Hand-over after the visit to a holiday-park operator.

They want to reuse shower and basin water for flushing and watering. They need a greywater treatment appliance for courtyards: one cabinet with two powered, folding solar wings and a status touch screen. They run the machines themselves and pay for repairs, so their caretakers must be able to clear out hair and lint without tools, and change pumps, filters and wings on site with hand tools. Volume is 200 a year.

What it must do:
- Treat 1,500 litres a day.
- Give 20 litres on demand at 8 l/min, lifted 3 m.
- Run from a 230 V outdoor socket through a 240 W supply. It uses the sun first and stores 1 kWh.

Where it goes:
- It passes an 850 mm gate with the wings stowed, and is at most 950 mm deep and 1,250 mm high. Spread, the wings may span 2.5 m.
- Dry mass is at most 120 kg.
- It stands outdoors all year, in rain, sun and frost to -10 °C.
- All pipes come from the wall behind it: G1 greywater in, G1 sludge out, G3/4 treated water out, and DN 40 overflows.

The wings:
- They must raise and stow in wind of 20 m/s, which loads each hinge with 40 N m, and stow within 20 s.
- Children play nearby. A closing wing must turn back at a touch, and a wing must yield at its tip to no more than 100 N.

Rough use:
- Guests will lean on the top with 200 N.
- The emergency stop and the front controls must survive a shove of 200 N.

# The design

**What the courtyard asks for**

1,500 litres a day is only about 1 l/min, but people draw water in bursts. So treatment runs slowly for most of the day and a clean store serves the tap. The other hard case is the wing. A panel of 0.28 m² in 20 m/s wind sees 245 Pa; with a pressure coefficient of 1.4 and its centre 0.41 m out, that is 40 N m. Its weight adds 3.5 kg × 9.81 × 0.41 m × cos 27° × sin 60° = 11 N m. The drive must give 51 N m.

**Water low, pumps above, electrics in front**

Pumps beneath the tank would shorten the suction lines, but every leak would reach them and every repair would mean lifting the tank. I put the tank on the floor pan and the pumps on a tray at 800 mm, under a removable lid. The electrics hang on a bulkhead in front of the tank. They sit below the tray's front, so all of them are in sealed housings, even the two solar chargers, which are often sold without a rating against drips. The battery, which stands on the floor pan in front of the tank, has no such rating.

The frame is 13 pieces of 25 × 25 × 1.5 tube in 304 stainless, sawn, drilled and TIG welded. Load-bearing plastic shells would creep under about 240 kg of machine and water.

**One tank, four chambers**

Water enters at the rear left, passes carriers with biofilm at the front left and a membrane at the front right, and is stored clean at the rear right. Below the overflows the tank holds about 136 litres. The clean chamber is 223 × 220 mm in plan, with 505 mm between its top and bottom floats: 25 litres.

Nine routed 10 mm PP plates are hot-gas welded. A moulded tank would need a large tool and still have its inner walls added. Those walls also tie the outside. Over a free width of 250 mm, 6.4 kPa gives 0.0064 × 250² / 12 × 6 / 10² = 2.0 MPa. Without them the sides would span 480 mm and see 7.4 MPa, too much for PP under constant load.

The permeate pump draws 1.5 l/min through 4 m² of membrane, or 22 l/m²h. The water then passes an ozone injector and a catalyst column. Running 17 hours a day makes the 1,500 litres. A second pump, rated 9 l/min at 10 m, serves the outlet and backwashes the membrane.

**A wing longer than its hinge is high**

The solar panel wants a wing 884 mm long, but the hinge is 840 mm up. On a level hinge the stowed wing would strike the ground. I lean the hinge 27°, so that the wing folds flat and swept back, about 12 mm off the floor and within the cabinet's length. A shorter wing on a level hinge would lose panel area.

Each wing is a formed ASA tray on a 70 × 15 × 2 spine of 6063 aluminium. At 66 N m, where the drive slips, the spine sees 66,000 / 1,649 mm³ = 40 MPa.

**Turning the wing and letting it slip**

A linear actuator would need a lever and a long slot through the shell. A gearmotor directly on the hinge would have to give the whole 51 N m. I use a self-locking worm gearmotor of 11 N m at 3.75 rpm, a 15-tooth pinion and a sector of a 75-tooth wheel, module 1.5. That gives 11 × 5 × 0.95 = 52 N m at 4.5°/s, so 60° takes 13 s.

A slip coupling set to 12.5 N m sits between motor and pinion. By itself it lets the wing yield at 12.5 × 5 / 0.884 m = 71 N at its tip, even without power. Pinion and sector are hardened 42CrMo4. The tooth force at slip is 12.5 / 0.01125 m / cos 20° = 1.2 kN, shared by two 6001 bearings. The 16 mm hinge pin runs in polymer bushes 80 mm apart in a milled 6061 fork. Four M8 screws hold the fork to a 5 mm stainless plate between the posts.

Nearer the root the drive pushes harder: 12.5 × 5 × 0.95 = 59 N m is 297 N at 200 mm. So a contact edge that trips at 10 N runs round the wing's back and another lies above its root.

**A skin that grows in the sun**

At 200 a year, large curved covers suit vacuum forming: left and right shells, wing trays and plinth. Each shell must leave its tool sideways, so its seams lean 5°. Flat covers are laser-cut ASA. The small button well and hinge cowls are moulded, and the flap is printed.

ASA grows about 72 millionths per kelvin more than aluminium. Along half of a rear seam, 528 mm, 35 K makes 1.3 mm. The shells are therefore bonded to their rails over 1.5 mm foam tape, and screwed covers have slots with 1.5 mm of travel each way.

The top is 5 mm ASA with two aluminium ribs, on pads along the frame.

**Power, cables and hoses**

Two 45 W solar laminates, a sealed 26 V, 240 W supply and a 25.6 V, 40 Ah battery share one bus. The supply's voltage holds the battery only about a third full, which leaves room for sun. Pumps, valves, membrane, ozone unit, screen and battery are bought.

Hoses are push-fit, 16, 12 and 6 mm, laid in arches above the tray. Two 18-core trunks run to junction boxes there, and most devices plug into these. The wings' leads end in plugs on their backs and hang slack behind the shells.

**Building it and getting back in**

The frame gets its plinth, feet and pan, then the hinges and drives. The tank goes in from above, with 1.4 mm each side between its straps and the posts. The loaded tray slides in from the rear and the bulkhead from the side. Hoses, battery, shells, fascia, covers and lid follow, and the wings go on last.

For service, four thumb screws free the rear door to the strainer and sludge valve. Two screws free the lid. Hatches, membrane and column then lift out through the tray. A wing comes off with two screws and a plug. The mains supply, converter and chargers are worse placed: a side shell must come off first, and before it the wing, the lid and the front and rear covers. The light strip and gutter are glued to the shell and must be peeled off too.

**Check against the brief**

- Daily volume: the pump's rating gives 2,160 litres if run all day, but whether the membrane keeps up 22 l/m²h in greywater isn't shown; to be tested. Water quality is to be tested; the biofilm chamber holds only 36 litres, or 24 minutes of flow.
- Burst: 25 litres when full, met; refilling 20 takes 13 minutes. 8 l/min at 3 m is met by the pump's rating; losses in the valves are to be tested.
- Supply: 230 V, 240 W, met. The solar chargers go to 28.4 V and the mains only to 26 V, so the sun comes first: met. All loads together draw 14 A at 24 V, or 336 W, so the battery covers peaks.
- Storage: 1.02 kWh, met. On mains alone only about 0.34 kWh is in reserve for a power cut.
- Size: 746 mm wide stowed, 823 mm deep over the stop button, 1,136 mm high and 2.24 m spread. Met.
- Mass: I budgeted 91 kg. Estimates with battery and wings add up to 103 kg; within 120 kg, to be weighed.
- Connections: G1, G1, G3/4 and DN 40, all at the rear. Met.
- Frost: 1.4 m² of lagged wall at 2.2 W/m²K and 0.5 m² of bare lid and floor at 5 lose 67 W over 12 K, against 80 W of heating. Pumps and hoses have no heater, and in the -10 °C air of this sum the water standing in them freezes: missed. The tray and all that holds water below it outside the tank, such as the column and the outlet hose, need heating with a thermostat, its watts to be worked out within the 240 W supply and the 15 A of the 24 V converter, and then to be tested. The battery stands in the same air and mustn't be charged below 0 °C, so it needs a heater too.
- Rain and sun: to be tested, above all the drips on the battery. The solar chargers are sealed to IP67. Each loses about 5% of its 45 W, or 2.3 W, which warms its 0.025 m² of case by some 11 K at 8 W/m²K; the test in the sun must show whether the cabinet's own heat leaves room for that. The battery stands under a sheet shelf that overhangs it all round, so there the test must show whether water runs in along the cables.
- Wind: 52 N m against 51. The margin is thin and seal friction comes off it, as does about 0.15 × 984 N × 8 mm = 1.2 N m in the bushes. So the gearmotor must be rated nearer the coupling's 12.5 N m, and then be tested.
- Stowing: 13 s, met.
- Yielding at the tip: lifting a raised wing adds gear friction and weight, (12.5 × 5 / 0.95 + 11) / 0.884 = 87 N in still air. A coupling set to 14 N m would make it 96 N and leave little for its scatter, while at 12.5 N m the drive's 12.5 × 5 × 0.95 = 59 N m still carries the wind. The scatter is to be tested. A 20 m/s wind against the push adds 40 / 0.884 = 45 N and makes it 132 N: missed. No coupling that carries this wind can cure that, so the buyer must be asked whether the 100 N holds in it. At the top of its travel the sector meets a fixed stop, so there the wing can't yield upward: missed. That stop must move beyond the raised position, so that the coupling slips first; how far, and what teeth and room the sector then needs, has to be worked out. The model below has neither this change, the stronger gearmotor, the thicker stays behind the wing buttons nor the heating of the tray, hoses and battery against frost; all must be made before its release. Turning back at a touch is to be tested, above all at the root.
- Leaning on the top: a rib carries 200 N at 72 MPa, but its ends hang from the lid by foam tape, and the sheet between ribs will sag several millimetres; the tape must bear 100 N at each end, which has to be worked out, and the top is to be tested.
- Stop button: 200 N × 29 mm on 100 mm of the tray's fold gives 56 MPa against a yield of 160 MPa, so the tray holds; the bought button itself is to be tested. Front controls: the disc carrier sees 14 MPa, but the bulkhead behind it is 2.5 mm sheet over 525 mm and will bend back against the tank's insulation. Its stress has to be worked out, then tested, as has the pull on the touch screen's four screws. The wing buttons are to be tested too, but first their stays must be thicker: alone, the nearer one would see 176 N × 33 mm / 31 mm³ = 187 MPa, past its yield.
- Service: strainer without tools, met. Pumps, membrane and wings with hand tools, met.
- Making cost: not costed.

design.py (build123d, millimetres) builds the pieces and their assembly, and ends with product, the parts list, where each made piece names the folder of its shop programs. Its other words: bodies: what moves as one, the first standing still; joins: how the copies of a body hold; joints: a tree, each at 0 in the pose drawn; holds_by: the pair that keeps a setting, or hand, or load; stops: copies that meet at the end of a range; couples: gears, screws, belts and cables; cables: drawn only; order: each copy with the way it comes from, and how far; show: about six seconds of the product at work; carries: the load of its use; yearly: how many are made in a year; spec: the ratings, loads, sizes and flows of such a product; drives: what moves each axis. Part 1 of 4:

FILE: design.py
import functools
import itertools
import math

from build123d import *


X, Y, Z = Vector(1, 0, 0), Vector(0, 1, 0), Vector(0, 0, 1)
SIDES = (-1, 1)
CUT = Mode.SUBTRACT
UP = (Align.CENTER, Align.CENTER, Align.MIN)


def sin(degrees):
    return math.sin(math.radians(degrees))


def cos(degrees):
    return math.cos(math.radians(degrees))


def tan(degrees):
    return math.tan(math.radians(degrees))


def grid(xs, ys):
    return [(x, y) for x in xs for y in ys]


def both(value):
    return (-value, value)


def at(point, z=Z, x=None):
    """The place at a point whose own z axis runs along z."""
    return Location(Plane(point, x_dir=x, z_dir=z))


def spot(place, x=0, y=0, z=0):
    """A point of a placed piece, in the frame of the product."""
    return (place * Pos(x, y, z)).position


def way(place, direction):
    return spot(place, *direction) - place.position


# ---------------------------------------------------------------- Cabinet
HEIGHT, FRONT = 1136, 404
BARREL = [(20, 324), (585, 344), (1150, 324)]  # height, half width
FULLNESS = 1.1  # weight of the conic that rounds each corner of the plan
SEAM_X, FACET_X, FACET_DRAFT = 140, 170, 5  # the shells lean off their forming tool at the seams
SHELL_WALL = 3.3  # formed from 3/16 inch sheet
TAPE_T = 1.5  # foam tape lets plastic slide on the metal that it is bonded to
SLIDE = 1.5  # slots let plastic slide so far each way on the metal that it is screwed to
TOP_SLOPE = 12
TOP = Pos(0, 0, HEIGHT - FRONT * tan(TOP_SLOPE)) * Rot(TOP_SLOPE, 0, 0)
PLINTH_TOP, PLINTH_UNDER, PLINTH_WALL, PLINTH_TAPER, PLINTH_EDGE = 48, 3.5, 3.5, 2.5, 7
PANEL_T, PANEL_HALF, GAP = 3, 133.5, 0.5
LID_T, LID_FRONT, PAD_T, LID_GAP = 5, -370.5, 2, 1
GUTTER_W, GUTTER_DEEP, GUTTER_WALL, GUTTER_FROM = 18, 12, 1.5, -340
STRIP_D, STRIP_SINK, STRIP_X = 6, 2.5, 137

# Fascia: upright, then two arcs into the top. Stations are lengths along its face from its lower edge.
FASCIA_Z, BROW_Z = 460, 843
BROW_R1, BROW_A1, BROW_LAND, BROW_R2, FASCIA_END = 600, 7.5, 3, 60, 62
S_BROW = BROW_Z - FASCIA_Z
S_LAND = S_BROW + BROW_R1 * math.radians(BROW_A1)
S_CURL = S_LAND + BROW_LAND
S_END = S_CURL + BROW_R2 * math.radians(FASCIA_END - BROW_A1)
NECK = [(300, STRIP_X), (340, 139.5), (376, 145), (413, 156), (432, 165), (451, 178)]  # station, x of the light line
FACE = Pos(0, -FRONT, 0)
SCREEN_W, SCREEN_H, SCREEN_R, SCREEN_Z, SCREEN_RIM = 214, 298, 3, 685, 8
GLASS_GAP, SCREEN_TAPE_T = 1, 1  # room for the fascia to shrink round the glass in frost, and the bond behind it
DISC_D, DISC_HOLE, DISC_Z = 48, 49, 494
EYE_Z, CAMERA_D, LAMP_D, LAMP_X = 866, 15, 9, (-76, -62)
EYE_HOLES = [(0, CAMERA_D + 1), *((x, LAMP_D + 0.2) for x in LAMP_X)]
FLAP_HALF, FLAP_FROM, FLAP_TO, FLAP_GAP, SILL_GAP, FLAP_R, FLAP_OPEN = 126.5, 436, 504, 0.7, 1.5, 2.5, 100
KNUCKLE_R, FLAP_PIN_D = 5.2, 4
S_PIVOT = FLAP_TO - 6.7
WELL_HALF, WELL_BACK, WELL_WALL, WELL_Z = 136, 45, 3, (895, 959)  # the flap dips into it to work the push latch
STAY_X, STAY_Y, STAY_W = 105, 55, 30
BUTTON_Z, PUSH_X, LATCH_X, LATCH_Z = 927, (-80, -50), 70, 908
CARRIER_T, CARRIER_SCREW_X, CARRIER_SCREW_Z = 8, 90, 426
PUSH_IN, RELIEF_Z = 2.5, (130, FASCIA_Z)  # room behind the lower panel, whose top is pushed in to work its latch
EAR_X, EAR_Z, CAMERA_Y, CAMERA_SCREW = 90, 165, 14, (14, 8)
LENS_Z = EYE_Z - 0.3

# Seam rails
RAIL_BACK, RAIL_INNER, RAIL_OUTER, RAIL_SCREW_X = 8.5, 117, 162, 125.5
FRONT_RAIL_TOP, REAR_RAIL_TOP = 774, 1115
RAIL_LOW_Z, FRONT_RAIL_Z, REAR_RAIL_Z = 62, 760, 830
MAGNET_Z, MAGNET_D, MAGNET_T, MAGNET_HOLE = 100, 12, 3, 12.2
DOOR_TOP, DOOR_SCREW_Z, COVER_SCREW_Z, LID_SCREW_Z = 592, (150, 530), (620, 1030), 1095
LOUVRE_W, LOUVRE_H, LOUVRE_Z = 180, 140, 965
SEAT_TUBE, SEAT_WALL, EJECTOR_D, EJECTOR_X, EJECTOR_Y = 30, 2, 12, 152, 374.5
SINK_D = 9  # ISO 10642 M4
TAB_Y = FRONT - RAIL_BACK

# ---------------------------------------------------------------- Frame
TUBE, TUBE_WALL, TUBE_R = 25, 1.5, 2
FRAME_IN = 250
FRAME_X = FRAME_IN + TUBE / 2
BASE_Z = PLINTH_UNDER + PLINTH_WALL
BASE_HALF, CROSS_Y, CROSS_HOLE_X = 270, (-257.5, -85, 85, 257.5), 170
ANCHOR_X, ANCHOR_D, LIFTING_D = 135, 11, 40  # two M10 ground anchors pass the front cross rail, on either side of the battery
FOOT_Y, BUSH_D, BUSH_HOLE, BUSH_LONG = 240, 20, 20.2, 28
FRONT_POST_Y, REAR_POST_Y = -202.5, 147.5
TOP_RAIL_FROM, TOP_RAIL_TO = -270, 235
TOP_RAIL_Z = -LID_T - PAD_T - TUBE / 2
SHEET, BEND_R = 2.5, 2.5
PAN_Z = BASE_Z + TUBE
DECK_Z = PAN_Z + SHEET
TRAY_Z, TRAY_SCREW_Z, SHIM_T = 800, 815, 2  # the tray passes between the posts with a shim's room on each side
BULKHEAD_Y = FRONT_POST_Y - TUBE / 2 - SHEET
BULKHEAD_Z, BULKHEAD_SCREW_Z = (50, 790), (100, 420, 740)
SHELF_Z, SHELF_HALF = 442, 112
HOOK_X, LID_RIB_Y, LID_RIB_LONG = 165, (-60, 200), 480
MAINS_Z, MOTOR_CABLE_Z, CLIP_D, CLIP_T, CLIP_DROP = 400, 478, 7, 1.2, 11
CLIPS = [(-1, FRONT_POST_Y, MOTOR_CABLE_Z), (1, FRONT_POST_Y, MOTOR_CABLE_Z), (1, FRONT_POST_Y, MAINS_Z), (1, REAR_POST_Y, MAINS_Z)]
PILOT = {2.9: 2.3, 3.5: 2.8, 4.2: 3.3}  # for tapping screws
CLEAR = {2.9: 3.2, 3: 3.4, 3.5: 4, 4: 4.5, 4.2: 4.5, 5: 5.5, 8: 9}
CLINCH_HOLE, ACCESS_D, LEAD_IN = 5.4, 10, 0.6
TAPPED = {4: (3.3, 13, 10), 5: (4.2, 16, 12), 8: (6.8, 20, 16)}  # drill, its depth, depth of thread

# ---------------------------------------------------------------- Wings
HINGE_X, HINGE_Y, HINGE_Z, HINGE_LEAN = 337, -25, 840, 27
WING_ANGLE, WING_TOP_ANGLE = 46, 60
WING_MID = -75  # the wing's centre line, along the hinge
WING_UNDER, WING_WALL, WING_DRAFT, WING_EDGE, RECESS_SLOPE = 13, 2.7, 1, 5, 30
WING_OUTLINE = [(0, -10), (13, -62), (58, -119), (149, -167), (260, -193), (380, -198), (540, -184), (681, -152), (812, -96), (868, -45), (884, 0),
                (868, 45), (812, 96), (681, 152), (540, 184), (380, 198), (260, 195), (130, 180), (60, 166), (24, 157), (6, 147), (0, 130)]
LAMINATE_OUTLINE = [(12, 0), (23, 54), (61, 104), (150, 154), (260, 181), (380, 186), (540, 172), (680, 139), (810, 82), (857, 39), (870, 0)]
LAMINATE_T, BACK_T = 2, 2
SPINE_W, SPINE_H, SPINE_WALL, SPINE_R, SPINE_FROM, SPINE_TO = 70, 15, 2, 1, 16, 730
SPINE_Z = WING_UNDER + BACK_T + SPINE_H / 2
RECESS_Z = SPINE_Z + SPINE_H / 2 + TAPE_T + WING_WALL
WING_TOP = RECESS_Z + LAMINATE_T
RIB_X, RIB_LONG, RIB_WALL, RIB_SCREW, SPINE_SCREW_X = (230, 520), 200, 1.5, 180, (120, 380, 700)
TONGUE_END, TONGUE_SCREW_X, HUB_W = 86, (35, 70), 65.6
SOCKET_AT, SOCKET_D, PAD_AT = (56, -55), 12, (270, -75)
EDGE_INSET, EDGE_W, EDGE_T, EDGE_LEAD = 10, 8, 3, (22, -123)  # contact edge round the wing's back
EDGE_SPAN, SPACER_SPAN = (0.02, 0.985), (0.032, 0.92)  # where the edge and the foam behind it start and end, in shares of the way round
SPACER_H, WING_DRAIN_AT, WING_DRAIN_D = SPINE_H + TAPE_T, (843, -113), 5  # the drain lies at the lowest point inside that foam

# In a hinge's frame x points outward
MODULE, WHEEL_TEETH, PINION_TEETH, SHIFT, BACKLASH = 1.5, 75, 15, 0.3, 0.08  # the pinion is shifted out and the sector in; each has that backlash
WHEEL_W, PINION_W, RATIO = 14, 16, WHEEL_TEETH // PINION_TEETH
PINION_X = -MODULE * (WHEEL_TEETH + PINION_TEETH) / 2
COLLAR_D, COLLAR_FILLET, JOURNAL_D, BEARING_D, BEARING_W, BEARING_OFF = 16, 0.8, 12, 28, 8, 14  # bearings 6001
STUB_D, STUB_FLATS, FLAT_LONG, COUPLING_D, COUPLING_Z = 11.8, 9, 14, 30, (28, 57)  # the slip coupling sits on two flats of each shaft
HOUSING_HALF, HOUSING_LONG, HOUSING_BORE, GEARBOX_T, MOTOR_REACH = (22, 19), 34, 31, 38, 116
PIN_D, PIN_HALF, BUSH_OD, BARREL_R, CROSS_PIN_D, CROSS_PIN_Y = 16, 54, 18, 12, 5, 20
DRIVE_PIN_AT, DRIVE_PIN_D, TAIL_R = Vector(7.5, 0, 21), 6, 6.5  # on the wing: the sector's tail drives the hub there, with 6.3 kN at 140 N m
FORK_BACK, FORK_FACE, FORK_HALF_Y, FORK_HALF_Z, LUG_IN = -40, -14, 48, 66, 34
STOP_FLOOR, POCKET_HALF, POCKET_Z, POCKET_R, SLOT_Z = -17.5, 8, 63, 5.5, 26
FORK_BOLTS, COWL_SCREWS = grid(both(38), both(50)), grid(both(41), [-30])
CASE_BACK, CASE_HALF_Y, CASE_HALF_Z = -86, 26, 52
CASE_POCKETS = [(-50, 45), (-59, 32)]  # floor and half length of the two steps in which the sector swings
CASE_SCREWS, MOTOR_SCREWS = grid(both(19.5), both(30)), grid(both(16), both(14))
DRAIN_W, DRAIN_DEEP = 10, 4
SWITCH_AT = grid([-48], both(10))  # the sector uncovers each 3 degrees before its stop
COWL_HALF, COWL_LOW, COWL_HIGH, COWL_FACE, COWL_R, COWL_WALL = 64, -54, 42, 3.5, 8, 2.5
LEAD_Y, LEAD_Z, LEAD_D, GUARD_T = 55, (-34, 32), 7, 2
PLATE_T, PLATE_Z = 5, (HINGE_Z - 90, HINGE_Z + 90)
HINGE = {s: at((s * HINGE_X, HINGE_Y, HINGE_Z), (0, -sin(HINGE_LEAN), cos(HINGE_LEAN)), s * X) for s in SIDES}
WING = {s: HINGE[s] * Rot(0, 90 - WING_ANGLE, 0) for s in SIDES}
PAST_MIDDLE = WING_ANGLE - WING_TOP_ANGLE / 2
WHEEL = {s: HINGE[s] * Rot(0, -PAST_MIDDLE, 0) * at((0, 0, 0), Y, -X) for s in SIDES}
DRIVE = {s: HINGE[s] * Rot(90 - 90 * s, 0, 0) for s in SIDES}  # the left case is turned over, so that both motors lie to the rear
PINION = {s: HINGE[s] * Pos(PINION_X, 0, 0) * Rot(0, RATIO * PAST_MIDDLE, 0) * at((0, 0, 0), s * Y, -X) for s in SIDES}

# ---------------------------------------------------------------- Tank
PLATE, TANK_HALF, TANK_FRONT, TANK_REAR, TANK_H, FLOOR_REAR = 10, 238, -200, 300, 720, 335
BAFFLE_Y, GASKET_T, GASKET_FREE, BLANKET_T = 65, 2, 3, 10  # the foam gaskets are squeezed by a third
FLOOR_Z = DECK_Z + PLATE
TANK_LID_Z = FLOOR_Z + TANK_H + GASKET_T
FITTING_Z = TANK_LID_Z + PLATE
WALL_X = TANK_HALF - PLATE / 2
ZONE_X = WALL_X / 2
G_HALF, G_3_4, G_1 = (20.955, 1.814), (26.441, 1.814), (33.249, 2.309)  # ISO 228 diameter and pitch
PORT_X, LOW_PORT_Z, INLET_Z, OVERFLOW_X, OVERFLOW_Z, OVERFLOW_D, VENT_X, VENT_Z = 65, 74, 630, 80, 710, 40, 27, 735
STUB_LONG, STUB_THREAD, VALVE_LONG, TRAP_LONG = 39, 18, 90, 82
PORTS = {"inlet": (-PORT_X, INLET_Z), "sludge": (-PORT_X, LOW_PORT_Z)}
OVERFLOWS, VENTS = grid(both(OVERFLOW_X), [OVERFLOW_Z]), grid(both(VENT_X), [VENT_Z])
TANK_SCREWS = grid((-170, 0, 170), [323])
SIDE_SCREW_Y, END_SCREW_X, BAFFLE_SCREW_Y, BAFFLE_SCREW_X = range(-170, 271, 110), range(-165, 166, 110), range(-115, 216, 110), [ZONE_X]
LID_SCREWS = grid(both(WALL_X), SIDE_SCREW_Y) + grid(END_SCREW_X, (TANK_FRONT + PLATE / 2, TANK_REAR - PLATE / 2)) + grid([0], BAFFLE_SCREW_Y) + grid(BAFFLE_SCREW_X, [BAFFLE_Y])
HATCH_Y, HATCH_OPEN, HATCH_W, DROP_AT = -45, 162, 194, (-62, 62)
HATCH_SCREWS = grid(both(89), both(89))
CLEAN_ROW = 105
LID_PORTS = {"level B": (180, -165), "clean in": (40, CLEAN_ROW), "dose": (95, CLEAN_ROW), "level C": (150, CLEAN_ROW), "clean out": (198, CLEAN_ROW)}
HEATER_Y, HEATER_Z, HEATER_LEAD, STRAP_Z, STRAP_T = 120, 300, (250, 485), (200, 560), 0.6


# ---------------------------------------------------------------- Bought units and where they stand
def on_tray(x, y):
    return Pos(x, y, TRAY_Z)


def on_bulkhead(x, z):
    return at((x, BULKHEAD_Y, z), -Y, X)


LUG_T, RUBBER_T, SOCKET = 3, 9, 15
MANIFOLD, MANIFOLD_HOLES, MANIFOLD_PORT_X, MANIFOLD_H, GAUGE_AT = on_tray(10, 232), grid(both(25), both(88)), 28, 45, (-17, -60, 24)
MANIFOLD_PORTS = {"membrane": (-60, 12), "permeate": (-20, 12), "delivery": (20, 16), "outlet": (60, 16)}  # y, tube
PUMP, PUMP_HOLES, PUMP_PORTS, PUMP_H = on_tray(140, 290) * Rot(0, 0, 180), grid(both(42), (55, 135)), both(20), 85
PERMEATE, PERMEATE_HOLES, PERMEATE_PORTS, PERMEATE_H = on_tray(-125, -200) * Rot(0, 0, 90), grid(both(29), (38, 88)), both(13), 65
BLOWER, BLOWER_HOLES, BLOWER_PORTS, BLOWER_H = on_tray(-135, 120), grid(both(95), both(35)), grid((0, 40), [30]), 125
DOSER, DOSER_HOLES, DOSER_PORTS, DOSER_H = on_tray(-85, 205), grid(both(42), [0]), both(18), 70
BOTTLE, BOTTLE_HOLES, BOTTLE_H = on_tray(-190, 240), grid([0], both(52)), 170
OZONISER, OZONISER_HOLES, OZONISER_PORTS, OZONISER_H = on_tray(135, -310), grid(both(70), [0]), both(40), 50
COLUMN, COLUMN_HOLES, COLUMN_PORTS, COLUMN_H, COLUMN_D = on_tray(-185, -310), [(-35, 35), (35, -35)], {"in": 20, "out": -20}, 55, 70
SPEAKER, SPEAKER_HOLES = on_tray(-88, 300), grid(both(46), [0])
POWER_HUB, SENSOR_HUB, JUNCTION_HOLES, JUNCTION_H = on_tray(215, 233) * Rot(0, 0, -90), on_tray(40, -202) * Rot(0, 0, 180), grid(both(86), [0]), 28
JUNCTION_PORTS, TRUNK_PORT = grid(range(-66, 35, 20), both(11)), (60, 0, 40)
CONNECTOR_X, CONNECTOR_Z = 85, 828
OUTLET, OUTLET_RISER = at((PORT_X, TAB_Y - SHEET, LOW_PORT_Z), Y, Z), (45, 0, -30)
BOX, BOX_HOLES, BOX_W, BOX_H, BOX_DEEP, BOX_WALL = on_bulkhead(0, 620), grid(both(112), both(104)), 250, 190, 62, 3
BOX_SCREWS, GLAND_X, GLAND_OFF = grid(both(116), both(86)), (-78, -26, 26, 78), 18
BOARD_W, BOARD_H, BOARD_T, BOARD_OFF, BOARD_HOLES = 200, 140, 1.6, 11, grid((-94, 0, 94), both(44))
PLUG_Y = 60
BOARD_PLUGS = dict(zip(("left wing", "supply", "display", "right wing", "power", "sensors", "stop", "strip"), [(x, y) for y in both(PLUG_Y) for x in GLAND_X]))
GLAND_D = dict.fromkeys(BOARD_PLUGS, 16) | {"power": 20}
SUPPLY, SUPPLY_HOLES = on_bulkhead(200, 560), grid(both(20), both(116))
CONVERTER, CONVERTER_HOLES = on_bulkhead(-195, 380), grid(both(48), [0])
CHARGERS, CHARGER_HOLES = [on_bulkhead(s * 190, 190) for s in SIDES], grid(both(40), both(56))
MAINS_BREAKER, DC_BREAKER, BREAKER_HOLES = on_bulkhead(62, 378), on_bulkhead(-48, 378), grid(both(42), [0])
EARTH_STUD = on_bulkhead(135, 345)
SHELF_SCREWS = grid(both(80), [SHELF_Z + 16])
BATTERY, BATTERY_HOLES, BATTERY_H = Pos(0, -304, DECK_Z), grid(both(106), (-65, 20)), 225
ON_TRAY = [(MANIFOLD, MANIFOLD_HOLES), (DOSER, DOSER_HOLES), (BOTTLE, BOTTLE_HOLES), (OZONISER, OZONISER_HOLES), (SPEAKER, SPEAKER_HOLES), (POWER_HUB, JUNCTION_HOLES), (SENSOR_HUB, JUNCTION_HOLES)]
ON_RUBBER = [(PUMP, PUMP_HOLES), (PERMEATE, PERMEATE_HOLES), (BLOWER, BLOWER_HOLES)]
ON_BULKHEAD = [(CONVERTER, CONVERTER_HOLES), (BOX, BOX_HOLES), (SUPPLY, SUPPLY_HOLES), *[(c, CHARGER_HOLES) for c in CHARGERS], (MAINS_BREAKER, BREAKER_HOLES), (DC_BREAKER, BREAKER_HOLES)]


def fixings(units, lift=0):
    return [place * Pos(x, y, lift) for place, holes in units for x, y in holes]


# ================================================================ Features
def rod(start, along, d, length, mode=Mode.ADD):
    with Locations(at(start, along)):
        Cylinder(d / 2, length, align=UP, mode=mode)


def bore(start, along, d, length):
    rod(start, along, d, length, CUT)


def drilled(start, along, d, depth, tap=None, tap_depth=0):
    """A blind hole that ends in the drill's point; a thread is plain, at its major diameter."""
    bore(start, along, d, depth)
    with Locations(at(Vector(start) + Vector(along) * depth, along)):
        Cone(d / 2, 0, d / 2 / tan(59), align=UP, mode=CUT)
    if tap:
        bore(start, along, tap, tap_depth)


def tapped(start, along, size):
    drilled(start, along, *TAPPED[size][:2], size, TAPPED[size][2])


def lead_in(start, along, d):
    with Locations(at(start, along)):
        Cone(d / 2 + LEAD_IN, d / 2 - 1, LEAD_IN + 1, align=UP, mode=CUT)


def countersunk(start, along, depth):
    bore(start, along, CLEAR[4], depth)
    with Locations(at(start, along)):
        Cone(SINK_D / 2, 0, SINK_D / 2, align=UP, mode=CUT)


def block(xs, ys, zs, r=0, mode=Mode.ADD, axis=Axis.Z):
    solid = Solid.make_box(xs[1] - xs[0], ys[1] - ys[0], zs[1] - zs[0], Plane((xs[0], ys[0], zs[0])))
    add(solid.fillet(r, solid.edges().filter_by(axis)) if r else solid, mode=mode)


def holes(points, d, z0=-1, z1=30):
    with Locations(*[(x, y, z0) for x, y in points]):
        Cylinder(d / 2, z1 - z0, align=UP, mode=CUT)


def slots(points, d, fixed=None, z0=-1, z1=30):
    """Screw holes drawn out into slots, which run along y or toward a sheet's fixed point."""
    with BuildSketch(Plane.XY.offset(z0)) as s:
        for x, y in points:
            with Locations((x, y)):
                SlotCenterToCenter(2 * SLIDE, d, rotation=math.degrees(math.atan2(y - fixed[1], x - fixed[0])) if fixed else 90)
    extrude(s.sketch, z1 - z0, dir=Z, mode=CUT)


def hexagon(start, along, across, length):
    with BuildSketch(Plane(start, z_dir=along)) as s:
        RegularPolygon(across / 2, 6, major_radius=False)
    extrude(s.sketch, length)


def turned(profile):
    """Revolves (radius, z) points about z."""
    with BuildSketch(Plane.XZ) as s:
        Polygon(*profile, align=None)
    revolve(s.sketch, Axis.Z)


def strip(plane, line, width, t=SHEET, r=BEND_R, mode=Mode.ADD):
    """A bent strip: its middle line lies in a plane, and it is extruded from there."""
    points = [Vector(p) for p in line]
    runs = [(b - a).normalized() for a, b in zip(points, points[1:])]
    skins = []
    for side in SIDES:
        corners = [p + (Z.cross(a) + Z.cross(b)) * (side * t / 2 / (1 + a.dot(b))) for p, a, b in zip(points, [runs[0], *runs], [*runs, runs[-1]])]
        skins.append(corners)
    outline = Face(Wire.make_polygon(skins[0] + skins[1][::-1]))
    for side, corners in zip(SIDES, skins):
        for corner, a, b in zip(corners[1:], runs, runs[1:]):
            outline = outline.fillet_2d(r if a.cross(b).Z * side > 0 else r + t, [outline.vertices().sort_by_distance(corner)[0]])
    add(Solid.extrude(plane * outline, plane.z_dir * width), mode=mode)


def square_tube(length, w=TUBE, h=TUBE, wall=TUBE_WALL, r=TUBE_R):
    with BuildSketch() as s:
        RectangleRounded(w, h, r)
        RectangleRounded(w - 2 * wall, h - 2 * wall, r - wall, mode=CUT) if r > wall else Rectangle(w - 2 * wall, h - 2 * wall, mode=CUT)
    extrude(s.sketch, length)


def tapered(place, w, h, r, depth, nose=0):
    """A rounded block that narrows by 1 degree along the z of its place, with a radius round its far end."""
    outline = Face.make_rect(w, h)
    solid = Solid.extrude_taper(outline.fillet_2d(r, outline.vertices()), Z * depth, 1)
    return place * (solid.fillet(nose, solid.faces().sort_by(Axis.Z)[-1].edges()) if nose else solid)


def peg(start, along, d, length, draft=1):
    return Solid.make_cone(d / 2, d / 2 - length * tan(draft), length, Plane(start, z_dir=along))


def curve(points, start, end):
    """A fair curve through points, with its directions at both ends."""
    points = [Vector(p) for p in points]
    lengths = [0, *itertools.accumulate((b - a).length for a, b in zip(points, points[1:]))]
    return Edge.make_spline(points, tangents=[start.normalized(), end.normalized()], parameters=lengths, scale=False)


def mirrored(part, about):
    with BuildPart() as p:
        add(part.mirror(about))
    return p.part


# ================================================================ The skin
def half_width(z):
    (z0, low), (z1, widest), _ = BARREL
    return widest - (widest - low) * ((z - z1) / (z0 - z1)) ** 2


def corner(half, inset=0, front=FRONT):
    """The three poles of the conic at the rear right corner of the plan."""
    y = front - inset - (FACET_X - SEAM_X) * tan(FACET_DRAFT)
    return (FACET_X, y), (half - inset, y - (half - inset - FACET_X) * tan(FACET_DRAFT)), (half - inset, 0)


def on_corner(poles, t):
    weights = ((1 - t) ** 2, 2 * FULLNESS * t * (1 - t), t * t)
    return [sum(w * p[i] for w, p in zip(weights, poles)) / sum(weights) for i in (0, 1)]


def plan_x(y, z, inset):
    """How far out the skin lies at y and z."""
    poles, low, high = corner(half_width(z), inset), 0, 1
    for _ in range(30):
        t = (low + high) / 2
        low, high = (t, high) if on_corner(poles, t)[1] > abs(y) else (low, t)
    return on_corner(poles, t)[0]


def plan_side(z, half, inset, from_x, front=FRONT):
    """The right side of the plan: a flat facet at each seam, and a conic round each corner."""
    poles = corner(half, inset, front)
    seam = (from_x, poles[0][1] + (FACET_X - from_x) * tan(FACET_DRAFT))
    ahead, behind = ([(x, s * y, z) for x, y in (seam, *poles)] for s in SIDES)
    weights = [1, FULLNESS, 1]
    return [Edge.make_line(*ahead[:2]), Edge.make_bezier(*ahead[1:], weights=weights), Edge.make_bezier(*behind[:0:-1], weights=weights), Edge.make_line(behind[1], behind[0])]


@functools.cache
def barrel(inset, from_x, z0, z1):
    sections = []
    for z in (z0, (z0 + z1) / 2, z1):
        side = plan_side(z, half_width(z), inset, from_x)
        sections.append(Wire([*side, Edge.make_line(side[-1] @ 1, side[0] @ 0)]))
    return Solid.make_loft(sections)


def brow(station, depth=0):
    """The point at a station of the fascia, so deep under its face (x = 0, y back from the front), and the face's lean there."""
    first = math.degrees(min(max(station - S_BROW, 0), S_LAND - S_BROW) / BROW_R1)
    land = min(max(station - S_LAND, 0), BROW_LAND)
    lean = first + math.degrees(max(station - S_CURL, 0) / BROW_R2)
    y = BROW_R1 * (1 - cos(first)) + land * sin(first) + BROW_R2 * (cos(first) - cos(lean))
    z = FASCIA_Z + min(station, S_BROW) + BROW_R1 * sin(first) + land * cos(first) + BROW_R2 * (sin(lean) - sin(first))
    return Vector(0, y + depth * cos(lean), z - depth * sin(lean)), lean


def inward(station):
    lean = brow(station)[1]
    return Vector(0, cos(lean), -sin(lean))


def brow_edges(s0, s1, depth):
    marks = [s0, *(s for s in (S_BROW, S_LAND, S_CURL) if s0 < s < s1), s1]
    edges = []
    for a, b in zip(marks, marks[1:]):
        p, m, q = (brow(s, depth)[0] for s in (a, (a + b) / 2, b))
        edges.append(Edge.make_line(p, q) if b <= S_BROW or S_LAND <= a < S_CURL else Edge.make_three_point_arc(p, m, q))
    return edges


def brow_prism(s0, s1, depth, behind, half):
    """A solid across the fascia, from its face at one depth to another depth, or to a list of (y, z) corners."""
    edges = brow_edges(s0, s1, depth)
    start, end = brow(s0, depth)[0], brow(s1, depth)[0]
    if isinstance(behind, list):
        chain = [end, *(Vector(0, y, z) for y, z in behind), start]
        edges += [Edge.make_line(a, b) for a, b in zip(chain, chain[1:])]
    else:
        edges += [Edge.make_line(end, brow(s1, behind)[0]), *brow_edges(s0, s1, behind), Edge.make_line(brow(s0, behind)[0], start)]
    return Solid.extrude(Face(Wire(edges)).translate(-X * half), X * 2 * half)


def brow_window(s0, s1, depths, half, r):
    solid = brow_prism(s0, s1, *depths, half)
    corners = [e for e in solid.edges().filter_by(GeomType.LINE) if abs(e.length - abs(depths[1] - depths[0])) < 1e-3 and any((e @ 1 - e @ 0).cross(inward(s)).length < 1e-3 for s in (s0, s1))]
    return solid.fillet(r, corners)


@functools.cache
def neckline():
    """(station, x) of the light line's middle, from where it leaves the upright to where it reaches the top."""
    rest = [(s, plan_x(FRONT - (p := brow(s, STRIP_SINK)[0]).Y, p.Z, STRIP_SINK)) for s in (470, 485, 500, 512, 524, 536)]
    return curve(NECK + rest, X, Vector(1, 0.9))


@functools.cache
def light_line():
    """Points on the right half of the light line, from the neck round the top to the middle of the rear."""
    points = [Vector(p.Y, -FRONT, 0) + brow(p.X, STRIP_SINK)[0] for p in (neckline() @ (k / 16) for k in range(17))]
    for y in (-320, -280, -220, -150, -75, 0, 75, 150, 220, 280, 320, 350, 372, 386, 394, 398):
        z = HEIGHT - (FRONT - y) * tan(TOP_SLOPE) - STRIP_SINK / cos(TOP_SLOPE)
        points.append(Vector(plan_x(y, z, STRIP_SINK), y, z))
    z = HEIGHT - STRIP_SINK * tan(TOP_SLOPE) - STRIP_SINK / cos(TOP_SLOPE)
    return points + [Vector(x, FRONT - STRIP_SINK, z) for x in (130, 90, 45, 0)]


def beside(line, distance, count):
    """Points at a distance to the left of a flat curve."""
    return [line @ (k / count) + Z.cross(line % (k / count)) * distance for k in range(count + 1)]


@functools.cache
def shell_neck():
    """The shell's front edge as seen from the front, in x and z."""
    line = Edge.make_spline([(p.X, p.Z, 0) for p in light_line()[:17]])
    points = beside(line, -STRIP_D / 2, 16)
    return [Vector(SEAM_X - 0.2, points[0].Y - 15), *points[1:], points[-1] + Vector(40, 18)]


WINDOW, WINDOW_SIZE = HINGE[1] * at((-20, 0, (COWL_LOW + COWL_HIGH) / 2), X, Y), (2 * COWL_HALF + 2, COWL_HIGH - COWL_LOW + 2, COWL_R + 1)
SHELL_TOP = -STRIP_SINK - STRIP_D / 2


@functools.cache
def make_right_shell():
    with BuildPart() as p:
        add(barrel(0, SEAM_X, BARREL[0][0], BARREL[2][0]))
        add(barrel(SHELL_WALL, SEAM_X - 10, 10, 1160), mode=CUT)
        split(bisect_by=Plane.XY.offset(PLINTH_TOP))
        split(bisect_by=Plane(TOP).offset(SHELL_TOP), keep=Keep.BOTTOM)
        with BuildSketch(Plane.XZ.offset(FRONT + 5)):
            with BuildLine():
                neck = shell_neck()
                Spline(*neck)
                Polyline(neck[-1], (neck[-1].X, HEIGHT), (SEAM_X - 20, HEIGHT), (SEAM_X - 20, neck[0].Y), neck[0])
            make_face()
        extrude(amount=-110, mode=CUT)
        with BuildSketch(Plane(WINDOW)):
            RectangleRounded(*WINDOW_SIZE)
        extrude(amount=40, mode=CUT)
    return p.part


def make_left_shell():
    return mirrored(make_right_shell(), Plane.YZ)


def plinth_body(inset, top):
    sections = []
    for z in (PLINTH_UNDER + inset, top):
        narrower = PLINTH_TAPER * (PLINTH_TOP - z) / (PLINTH_TOP - PLINTH_UNDER)
        side = plan_side(z, half_width(PLINTH_TOP) - narrower, inset, SEAM_X, FRONT - narrower)
        other = [e.mirror(Plane.YZ) for e in side]
        sections.append(Wire([*side, Edge.make_line(side[-1] @ 1, other[-1] @ 1), *other[::-1], Edge.make_line(other[0] @ 0, side[0] @ 0)]))
    solid = Solid.make_loft(sections, ruled=True)
    return solid.fillet(PLINTH_EDGE - inset, solid.faces().sort_by(Axis.Z)[0].edges())


FEET = grid(both(FRAME_X), both(FOOT_Y))
BASE_SCREWS, ANCHORS = grid(both(CROSS_HOLE_X), CROSS_Y), grid(both(ANCHOR_X), CROSS_Y[:1])
DRAINS, FOOT_HOLE, ANCHOR_HOLE, DRAIN_D = grid([0], both(340)), 17, 14, 14


def make_plinth():
    with BuildPart() as p:
        add(plinth_body(0, PLINTH_TOP - GAP))
        add(plinth_body(PLINTH_WALL, PLINTH_TOP + 5), mode=CUT)
        holes(FEET, FOOT_HOLE, 0, 10)
        holes(DRAINS, DRAIN_D, 0, 10)
        slots(BASE_SCREWS, CLEAR[4.2], (0, 0), 0, 10)
        holes(ANCHORS, ANCHOR_HOLE, 0, 10)
    return p.part


def make_light_strip():
    half = light_line()
    points = [Vector(-q.X, q.Y, q.Z) for q in half] + half[-2::-1]
    foot = lambda q: Vector(q.X, q.Y, PLINTH_TOP)
    path = Wire([Edge.make_line(foot(points[0]), points[0]), curve(points, Z, -Z), Edge.make_line(points[-1], foot(points[-1]))])
    with BuildPart() as p:
        with BuildSketch(Plane(foot(points[0]))):
            Circle(STRIP_D / 2)
        sweep(path=path)
    return p.part


def make_top_lid():
    flat = [Plane(TOP).to_local_coords(q) for q in light_line()[12:]]
    line = Edge.make_spline([(q.X, q.Y, 0) for q in flat[:-3]])
    edge = beside(line, STRIP_D / 2 + LID_GAP, 40)
    rear = flat[-1].Y - STRIP_D / 2 - LID_GAP
    with BuildPart() as p:
        with BuildSketch():
            with BuildLine():
                Spline(*edge[:-1], (edge[-1].X, rear))
                Polyline((edge[-1].X, rear), (0, rear), (0, edge[0].Y), edge[0])
            make_face()
            mirror(about=Plane.YZ)
            split(bisect_by=Plane((0, LID_FRONT, 0), z_dir=Y))
        extrude(amount=LID_T, dir=-Z)
    return p.part


def rim(inset, depth):
    """The plan, so far inside the skin and so deep under the top."""
    def under_top(x, y):
        return Vector(x, y, HEIGHT - (FRONT - y) * tan(TOP_SLOPE) - depth / cos(TOP_SLOPE))

    def on_skin(end, t):
        point = under_top(0, 0)
        for _ in range(3):
            x, y = on_corner(corner(half_width(point.Z), inset), t)
            point = under_top(x, end * y)
        return point

    side = [on_skin(-1, k / 10) for k in range(10)] + [on_skin(1, k / 10) for k in range(10, -1, -1)]
    ahead, behind = (under_top(SEAM_X, end * (FRONT - inset)) for end in SIDES)
    right = [Edge.make_line(ahead, side[0]), Edge.make_spline(side), Edge.make_line(side[-1], behind)]
    across = [Edge.make_line(p, (-p.X, p.Y, p.Z)) for p in (ahead, behind)]
    return Wire([*right, across[1], *(e.mirror(Plane.YZ) for e in right[::-1]), across[0]])


def make_gutter():
    # It runs under the lid's seam, and spills in the front corners, clear of the tray, into the plinth
    def plug(inset, top, bottom):
        return Solid.make_loft([rim(SHELL_WALL + inset, depth - SHELL_TOP) for depth in (top, bottom)], ruled=True)

    floor = GUTTER_DEEP - GUTTER_WALL
    with BuildPart() as p:
        add(plug(0, 0, GUTTER_DEEP))
        add(plug(GUTTER_WALL, -1, floor) - plug(GUTTER_W - GUTTER_WALL, -2, floor + 1), mode=CUT)
        add(plug(GUTTER_W, -1, GUTTER_DEEP + 1), mode=CUT)
        split(bisect_by=Plane((0, GUTTER_FROM, 0), z_dir=Y))
    return p.part


def fascia_flare():
    """(station, x) of the fascia's edge, inside the light line."""
    flare = [q for q in beside(neckline(), -STRIP_D / 2, 24) if q.X < S_END + 12]
    return [(flare[0].X, PANEL_HALF), *((q.X, q.Y - (STRIP_X - STRIP_D / 2 - PANEL_HALF)) for q in flare[1:])]


def make_fascia():
    rows = fascia_flare()
    rails = [Edge.make_spline([brow(s, depth)[0] + X * x for s, x in rows], parameters=list(range(len(rows)))) for depth in (-2, PANEL_T + 2)]
    with BuildPart() as p:
        add(brow_prism(0, S_END, 0, PANEL_T, 300))
        edge = Solid.extrude(Face.make_surface_from_curves(*rails), X * 200)
        upright = Solid.make_box(200, 20, rows[0][0] + 10, Plane((PANEL_HALF, -10, FASCIA_Z - 10)))
        for waste in (edge, upright):
            add([waste, waste.mirror(Plane.YZ)], mode=CUT)
        block(both(SCREEN_W / 2), (-1, 5), (SCREEN_Z - SCREEN_H / 2, SCREEN_Z + SCREEN_H / 2), SCREEN_R, CUT, Axis.Y)
        bore((0, -1, DISC_Z), Y, DISC_HOLE, 6)
        for x, d in EYE_HOLES:
            bore(spot(EYE, x, 0, 1), -way(EYE, Z), d, 6)
        add(brow_window(FLAP_FROM, FLAP_TO, (-1, PANEL_T + 1), FLAP_HALF, FLAP_R), mode=CUT)
    return p.part


EYE = at(brow(EYE_Z - FASCIA_Z)[0], -inward(EYE_Z - FASCIA_Z), X)
PIVOT = brow(S_PIVOT, KNUCKLE_R)[0]
LATCH_PAD = 9


def make_flap():
    half = FLAP_HALF - FLAP_GAP
    with BuildPart() as p:
        add(brow_window(FLAP_FROM + SILL_GAP, FLAP_TO + 10, (0, PANEL_T), half, FLAP_R - FLAP_GAP))
        add(brow_prism(S_PIVOT, FLAP_TO + 12, -1, 5, FLAP_HALF), mode=CUT)
        rod(PIVOT - X * (half - 1.5), X, 2 * KNUCKLE_R - 0.1, 2 * half - 3)
        for s in SIDES:
            bore(PIVOT + X * s * half, -s * X, FLAP_PIN_D + 0.1, 11)
        rod((LATCH_X, LATCH_PAD, LATCH_Z), -Y, 12, 4)
    return p.part


def facing_back(y, zs):
    return at((0, y, sum(zs) / 2), Y, X)


def well_body():
    """Flange, tub and bosses, before the front is shaped."""
    low, high = WELL_Z
    with BuildPart() as p:
        add(brow_prism(S_BROW + 0.5, FLAP_TO + 10, PANEL_T - 1, PANEL_T + WELL_WALL, WELL_HALF + 5))
        add(tapered(facing_back(0, WELL_Z), 2 * WELL_HALF, 300, 5, WELL_BACK), mode=Mode.INTERSECT)
        add(tapered(facing_back(0, WELL_Z), 2 * (FLAP_HALF + WELL_WALL), high - low + 2 * WELL_WALL, 5, WELL_BACK + WELL_WALL, 3.5))
        add([peg((x, PANEL_T, LENS_Z), Y, 9, CAMERA_Y + 1 - PANEL_T) for x in LAMP_X])
        for s in SIDES:
            add(peg((s * (FLAP_HALF + 4.5), 15, PIVOT.Z), Y, 8.6, PIVOT.Y - 9))
            for x, z, root, top, deep in ((EAR_X, SCREEN_Z + EAR_Z, PANEL_T, PANEL_T + CARRIER_T, CARRIER_T + 1), (CAMERA_SCREW[0], LENS_Z + CAMERA_SCREW[1], PANEL_T, CAMERA_Y, 8), (STAY_X, BUTTON_Z, WELL_BACK + 1, STAY_Y, 8)):
                add(peg((s * x, root, z), Y, 6.5, top - root))
                bore((s * x, top, z), -Y, PILOT[2.9], deep)
        for x, z, d in [*((x, BUTTON_Z, 16.3) for x in PUSH_X), (LATCH_X, LATCH_Z, 10.3)]:
            bore((x, WELL_BACK - 1, z), Y, d, WELL_WALL + 2)
        bore((0, 0, LENS_Z), Y, 12.6, CAMERA_Y)
        add([peg((x, CAMERA_Y + 1, LENS_Z), -Y, 5.3, CAMERA_Y, 0.5) for x in LAMP_X], mode=CUT)
    return p.part


def well_front():
    """The room in front of the well: where the fascia lies, the tub, and the seats of pins and light pipes."""
    top = brow(FLAP_TO + 14, PANEL_T)[0]
    with BuildPart() as p:
        add(brow_prism(S_BROW - 30, FLAP_TO + 14, PANEL_T, [(top.Y + 1, 1000), (-30, 1000), (-30, BROW_Z - 30)], WELL_HALF + 30))
        add(tapered(facing_back(-1, WELL_Z), 2 * FLAP_HALF, WELL_Z[1] - WELL_Z[0], 2.5, WELL_BACK + 1, 1))
        with BuildSketch(Plane.YZ.offset(-FLAP_HALF - 6.5)):
            with Locations((PIVOT.Y - 5, PIVOT.Z)):
                SlotCenterToCenter(10, FLAP_PIN_D + 0.3)
        extrude(amount=2 * FLAP_HALF + 13)
        add([peg(spot(EYE, x, 0, 0.5 - PANEL_T), -way(EYE, Z), 11.8, 2.2, 5) for x in LAMP_X])
    return p.part


def make_button_well():
    # The recess behind the flap, which drains over the sill, with a skirt for the camera and the lamps
    with BuildPart() as p:
        add(well_body())
        add(well_front(), mode=CUT)
    return p.part


STAY_HEAD = TOP * at((0, TOP_RAIL_FROM, TOP_RAIL_Z), -Y, X)


def make_well_stay():
    # It holds the top of the fascia, and takes a push on the buttons back to the frame
    y = STAY_Y + SHEET / 2 - FRONT
    head = [tuple(spot(STAY_HEAD, 0, up, SHEET / 2))[1:] for up in (-TUBE / 2 - 2, TUBE / 2 - 2)]
    with BuildPart() as p:
        strip(Plane.YZ.offset(-STAY_W / 2), [(y, BUTTON_Z - 8), (y, BUTTON_Z + 12), *head], STAY_W)
        bore((0, STAY_Y - FRONT, BUTTON_Z), Y, CLEAR[2.9], SHEET)
        bore(spot(STAY_HEAD), way(STAY_HEAD, Z), CLEAR[4.2], SHEET)
    return p.part


CARRIER_Z = (CARRIER_SCREW_Z - 16, SCREEN_Z - SCREEN_H / 2 - SCREEN_RIM - 1)


def make_disc_carrier():
    # Bonded behind the fascia's lower edge
    with BuildPart() as p:
        block(both(SHELF_HALF), CARRIER_Z, (-CARRIER_T, 0), 5)
        block(both(SHELF_HALF), RELIEF_Z, (-PUSH_IN, 0), mode=CUT)
        holes([(0, DISC_Z)], 22.3, -CARRIER_T)
        holes([(0, CARRIER_SCREW_Z)], 16, -CARRIER_T)
        holes(grid(both(EAR_X), [SCREEN_Z - EAR_Z]), PILOT[2.9], -CARRIER_T)
        for x in both(CARRIER_SCREW_X):
            countersunk((x, CARRIER_SCREW_Z, -PUSH_IN), -Z, CARRIER_T)
    return p.part


def make_display_gasket():
    # Cut from acrylic foam tape, adhesive on both faces: it seals the display's rim, and ties the fascia's narrow sides down to it
    with BuildPart() as p:
        block(both(SCREEN_W / 2 + SCREEN_RIM), both(SCREEN_H / 2 + SCREEN_RIM), (-SCREEN_TAPE_T, 0), 4)
        block(both(SCREEN_W / 2), both(SCREEN_H / 2), (-SCREEN_TAPE_T, 0), SCREEN_R, CUT)
    return p.part


DISC_PROFILE = [(0, PANEL_T), (DISC_D / 2 - 0.4, PANEL_T), (DISC_D / 2, PANEL_T - 0.4), (DISC_D / 2, 0), (12.6, 0), (12.6, 1.5), (0, 1.5)]
LIGHT_PIPE_PROFILE = [(0, 0), (LAMP_D / 2, 0), (LAMP_D / 2, -PANEL_T - 0.1), (5.5, -PANEL_T - 0.1), (5.5, -PANEL_T - 1.6), (0, -PANEL_T - 1.6)]


def make_touch_disc():
    with BuildPart() as p:
        turned(DISC_PROFILE)
    return p.part


def make_light_pipe():
    with BuildPart() as p:
        turned(LIGHT_PIPE_PROFILE)
    return p.part


def make_lower_panel():
    with BuildPart() as p:
        block(both(PANEL_HALF), (PLINTH_TOP, FASCIA_Z - GAP), (0, PANEL_T), 1)
    return p.part


DOOR_SCREWS, COVER_SCREWS, TOP_SCREWS = (grid(both(RAIL_SCREW_X), heights) for heights in (DOOR_SCREW_Z, COVER_SCREW_Z, [LID_SCREW_Z]))
PIPE_HOLE = 62


def make_rear_cover():
    # Openings for the louvre, the stop button and the upper ports, in x and height as seen from the front
    with BuildPart() as p:
        block(both(SEAM_X - GAP), (DOOR_TOP + GAP, HEIGHT - STRIP_SINK - STRIP_D / 2 - 1), (0, PANEL_T), 1)
        block(both(LOUVRE_W / 2 + GAP), [LOUVRE_Z + v for v in both(LOUVRE_H / 2 + GAP)], (0, PANEL_T), 2, CUT)
        holes(grid(both(RAIL_SCREW_X), COVER_SCREW_Z[:1]), CLEAR[4])
        slots(grid(both(RAIL_SCREW_X), COVER_SCREW_Z[1:]) + TOP_SCREWS, CLEAR[4])
        holes([PORTS["inlet"], *OVERFLOWS], PIPE_HOLE)
        holes([*VENTS, (0, CONNECTOR_Z)], 44)
        holes(grid(both(CONNECTOR_X), [CONNECTOR_Z]), 30)
    return p.part


def make_service_door():
    # It gives onto the strainer and the sludge valve, and its notches lift off the pipes
    with BuildPart() as p:
        with BuildSketch():
            with Locations((0, (PLINTH_TOP + GAP + DOOR_TOP) / 2)):
                RectangleRounded(2 * (SEAM_X - GAP), DOOR_TOP - PLINTH_TOP - GAP, 1)
            with Locations(*grid(both(PORT_X), [LOW_PORT_Z / 2])):
                SlotCenterToCenter(LOW_PORT_Z, PIPE_HOLE, rotation=90, mode=CUT)
        extrude(amount=PANEL_T)
        holes(grid(both(RAIL_SCREW_X), DOOR_SCREW_Z[1:]), CLEAR[4])
        slots(grid(both(RAIL_SCREW_X), DOOR_SCREW_Z[:1]), CLEAR[4])
    return p.part


def on_leg(x):
    """The face of a rail's leg, a tape's thickness behind the shell."""
    return x, SHELL_WALL + (x - SEAM_X) * tan(FACET_DRAFT) + TAPE_T / cos(FACET_DRAFT)


RAIL_SECTION = [(RAIL_INNER, PANEL_T), (PANEL_HALF, PANEL_T), (PANEL_HALF, PANEL_T + PUSH_IN), (SEAM_X + 0.5, PANEL_T + PUSH_IN), on_leg(SEAM_X + 0.5),
                on_leg(RAIL_OUTER), (RAIL_OUTER, RAIL_BACK), (RAIL_INNER, RAIL_BACK)]


def seam_rail(side, top, screws):
    # A landing for the panels, a bed for the light strip and a leg that is bonded into the shell
    with BuildSketch(Plane.XY.offset(PLINTH_TOP + GAP)) as s:
        Polygon(*[(side * x, y) for x, y in RAIL_SECTION[::-side]], align=None)
    extrude(s.sketch, top - PLINTH_TOP - GAP, dir=Z)
    for z in screws:
        countersunk((side * RAIL_SCREW_X, PANEL_T, z), Y, RAIL_BACK)


def make_front_rail(side):
    with BuildPart() as p:
        seam_rail(side, FRONT_RAIL_TOP, (RAIL_LOW_Z, FRONT_RAIL_Z))
        block(sorted((side * RAIL_INNER, side * PANEL_HALF)), (PANEL_T, PANEL_T + PUSH_IN), RELIEF_Z, mode=CUT)
        bore((side * RAIL_SCREW_X, 0, MAGNET_Z), Y, MAGNET_HOLE, 10)
    return p.part


def make_rear_rail(side):
    with BuildPart() as p:
        seam_rail(side, REAR_RAIL_TOP, (RAIL_LOW_Z, REAR_RAIL_Z))
        for z in DOOR_SCREW_Z + COVER_SCREW_Z:
            bore((side * RAIL_SCREW_X, 0, z), Y, 4, 10)
        bore((side * RAIL_SCREW_X, 0, LID_SCREW_Z), Y, CLEAR[4], 10)
    return p.part


def make_lid_hook():
    # Its toe tucks under the fascia's upper edge, and comes free as the lid's rear is lifted
    with BuildPart() as p:
        strip(Plane.YZ.offset(-20), [(40, -SHEET / 2), (-0.8, -SHEET / 2), (-0.8 - 14 * cos(20), -SHEET / 2 - 14 * sin(20))], 40)
    return p.part


SEAT_Y, SEAT_LONG = TAB_Y - SEAT_TUBE, RAIL_OUTER - RAIL_INNER

def under_lid(y):
    return HEIGHT - (FRONT - y) * tan(TOP_SLOPE) - LID_T / cos(TOP_SLOPE)


def make_lid_seat():
    # Bonded to a rear rail, it keeps the lid's bracket clear of the gutter and carries an ejector
    with BuildPart() as p:
        square_tube(SEAT_LONG, SEAT_TUBE, SEAT_TUBE, SEAT_WALL, SPINE_R)
        bore((0, -SEAT_TUBE, RAIL_SCREW_X - RAIL_INNER), Y, CLEAR[4], 2 * SEAT_TUBE)
        bore((-SEAT_TUBE, EJECTOR_Y - SEAT_Y - SEAT_TUBE / 2, EJECTOR_X - RAIL_INNER), X, EJECTOR_D, 2 * SEAT_TUBE)
    return p.part


def make_lid_bracket():
    # Its origin is where the lid's underside meets the face of a lid seat
    knee, hole = Vector(-SHEET / 2, -SHEET / 2 * (1 + sin(TOP_SLOPE)) / cos(TOP_SLOPE)), LID_SCREW_Z - under_lid(SEAT_Y)
    with BuildPart() as p:
        strip(Plane.YZ.offset(-12), [knee - Vector(cos(TOP_SLOPE), sin(TOP_SLOPE)) * 50, knee, (knee.X, hole - 10)], 24)
        bore((0, 1, hole), -Y, CLINCH_HOLE, 5)
    return p.part


def make_lid_rib():
    with BuildPart() as p:
        square_tube(LID_RIB_LONG, SPINE_H, SPINE_H, RIB_WALL, SPINE_R)
    return p.part


def make_lid_pad():
    with BuildPart() as p:
        block(both(10), both(220), (0, PAD_T), 2)
    return p.part


def make_lid_seal():
    with BuildPart() as p:  # squeezed to 5 against the fascia's edge, it follows the lid as that grows in the sun and shrinks in frost
        block(both(235), (-7, 0), (-LID_T, 0), 1)
    return p.part


# ================================================================ Frame and decks
def post_length(y):
    return HEIGHT - (FRONT - y) * tan(TOP_SLOPE) + (TOP_RAIL_Z - TUBE / 2) / cos(TOP_SLOPE) - PAN_Z


def make_base_rail():
    with BuildPart() as p:
        square_tube(2 * BASE_HALF)
        for y in both(FOOT_Y):
            bore((0, -TUBE, BASE_HALF + y), Y, BUSH_HOLE, 2 * TUBE)
    return p.part


def make_cross_rail():
    with BuildPart() as p:
        square_tube(2 * FRAME_IN)
        for x in both(CROSS_HOLE_X):
            bore((0, -TUBE, FRAME_IN + x), Y, PILOT[3.5], 2 * TUBE)
        for x in both(ANCHOR_X):
            bore((0, -TUBE, FRAME_IN + x), Y, ANCHOR_D, 2 * TUBE)
    return p.part


def make_top_cross_rail():
    with BuildPart() as p:
        square_tube(2 * FRAME_IN)
        for x in both(STAY_X):
            bore((0, 0, FRAME_IN + x), Y, PILOT[4.2], TUBE)
    return p.part


def make_top_rail():
    with BuildPart() as p:
        square_tube(TOP_RAIL_TO - TOP_RAIL_FROM)
    return p.part


def clip_holes(side, y):
    return [z - CLIP_DROP - PAN_Z for s, post_y, z in CLIPS if (s, post_y) == (side, y)]


def post(side, y):
    square_tube(post_length(y) + TUBE)
    split(bisect_by=Plane((0, 0, post_length(y)), z_dir=way(TOP, Z)), keep=Keep.BOTTOM)
    bore((-TUBE, 0, TRAY_SCREW_Z - PAN_Z), X, CLEAR[4.2], 2 * TUBE)
    bore((0, 0, TRAY_SCREW_Z - PAN_Z), side * X, ACCESS_D, TUBE)
    for z in clip_holes(side, y):
        bore((0, 0, z), side * X, PILOT[4.2], TUBE)


def make_front_post(side):
    with BuildPart() as p:
        post(side, FRONT_POST_Y)
        for z in BULKHEAD_SCREW_Z:
            bore((0, -TUBE, z - PAN_Z), Y, PILOT[4.2], TUBE)
    return p.part


def make_rear_post(side):
    with BuildPart() as p:
        post(side, REAR_POST_Y)
    return p.part


BUSH_PROFILE = [(BUSH_D / 2 - 0.5, 0), (BUSH_D / 2, 0.5), (BUSH_D / 2, BUSH_LONG)]


def make_foot_bush():
    with BuildPart() as p:
        turned([(6, 0), *BUSH_PROFILE, (6, BUSH_LONG)])  # M12
    return p.part


@functools.cache
def make_right_hinge_plate():
    web = HINGE_X + FORK_BACK - PLATE_T / 2
    ahead, behind = FRONT_POST_Y + (TUBE + PLATE_T) / 2, REAR_POST_Y - (TUBE + PLATE_T) / 2
    with BuildPart() as p:
        strip(Plane.XY.offset(PLATE_Z[0]), [(FRAME_IN + 7, ahead), (web, ahead), (web, behind), (FRAME_IN + 7, behind)], PLATE_Z[1] - PLATE_Z[0], PLATE_T, PLATE_T)
        with BuildSketch(Plane(HINGE[1] * at((FORK_BACK, 0, 0), -X, Y))):
            RectangleRounded(2 * CASE_HALF_Y + 3, 2 * CASE_HALF_Z + 3, 2)
            with Locations((-CASE_HALF_Y, 0)):  # room for the limit switches
                RectangleRounded(2 * (FORK_HALF_Y - CASE_HALF_Y), 40, 4)
            with Locations(*FORK_BOLTS):
                Circle(CLEAR[8] / 2)
        extrude(amount=PLATE_T, mode=CUT)
        for y in (ahead + 1.2 * LIFTING_D, behind - 1.2 * LIFTING_D):  # with the lid off, a hoist's four hooks go in here
            bore((web - PLATE_T, y, PLATE_Z[1] - LIFTING_D), X, LIFTING_D, 2 * PLATE_T)
    return p.part


def make_left_hinge_plate():
    return mirrored(make_right_hinge_plate(), Plane.YZ)


TAB_X, DECK_END, TAB_MID = (118, 160), 380, TAB_Y - SHEET / 2


def make_floor_pan():
    with BuildPart() as p:
        with BuildSketch():
            side = [(FRAME_IN - 1, 300), (185, DECK_END)]
            Polygon(*[(sx * x, sy * y) for sx, sy, run in ((1, 1, 1), (-1, 1, -1), (-1, -1, 1), (1, -1, -1)) for x, y in side[::run]], align=None)
        extrude(amount=SHEET)
        for sx, sy in grid(SIDES, SIDES):
            strip(Plane.YZ.offset(min(sx * x for x in TAB_X)), [(sy * (DECK_END - 1), SHEET / 2), (sy * TAB_MID, SHEET / 2), (sy * TAB_MID, RAIL_LOW_Z - PAN_Z + 11)], TAB_X[1] - TAB_X[0])
            bore((sx * RAIL_SCREW_X, sy * FRONT, RAIL_LOW_Z - PAN_Z), -sy * Y, CLINCH_HOLE, 15)
        strip(Plane.YZ.offset(PORT_X - 28), [(DECK_END - 1, SHEET / 2), (TAB_MID, SHEET / 2), (TAB_MID, LOW_PORT_Z - PAN_Z + 28)], 56)
        bore((PORT_X, FRONT, LOW_PORT_Z - PAN_Z), -Y, G_1[0] + 0.5, 15)
        holes(BASE_SCREWS, CLEAR[3.5], 0, SHEET)
        holes(ANCHORS, ANCHOR_D, 0, SHEET)
        holes(TANK_SCREWS + [tuple(f.position)[:2] for f in fixings([(BATTERY, BATTERY_HOLES)])], PILOT[4.2], 0, SHEET)
    return p.part


CABLE_SLOT, REAR_SLOTS, SLOT_R = ((-95, 60), (-272, -227)), [((x - 15, x + 15), (332, 366)) for x in both(122)], 8
TUBE_HOLE_AT, TUBE_HOLE = (175, 352), 22
TRAY_WINDOWS = [((-216, -17), (-145, 55)), ((17, 216), (-180, 128))]  # both hatches lift out through them, and nothing foreign crosses above
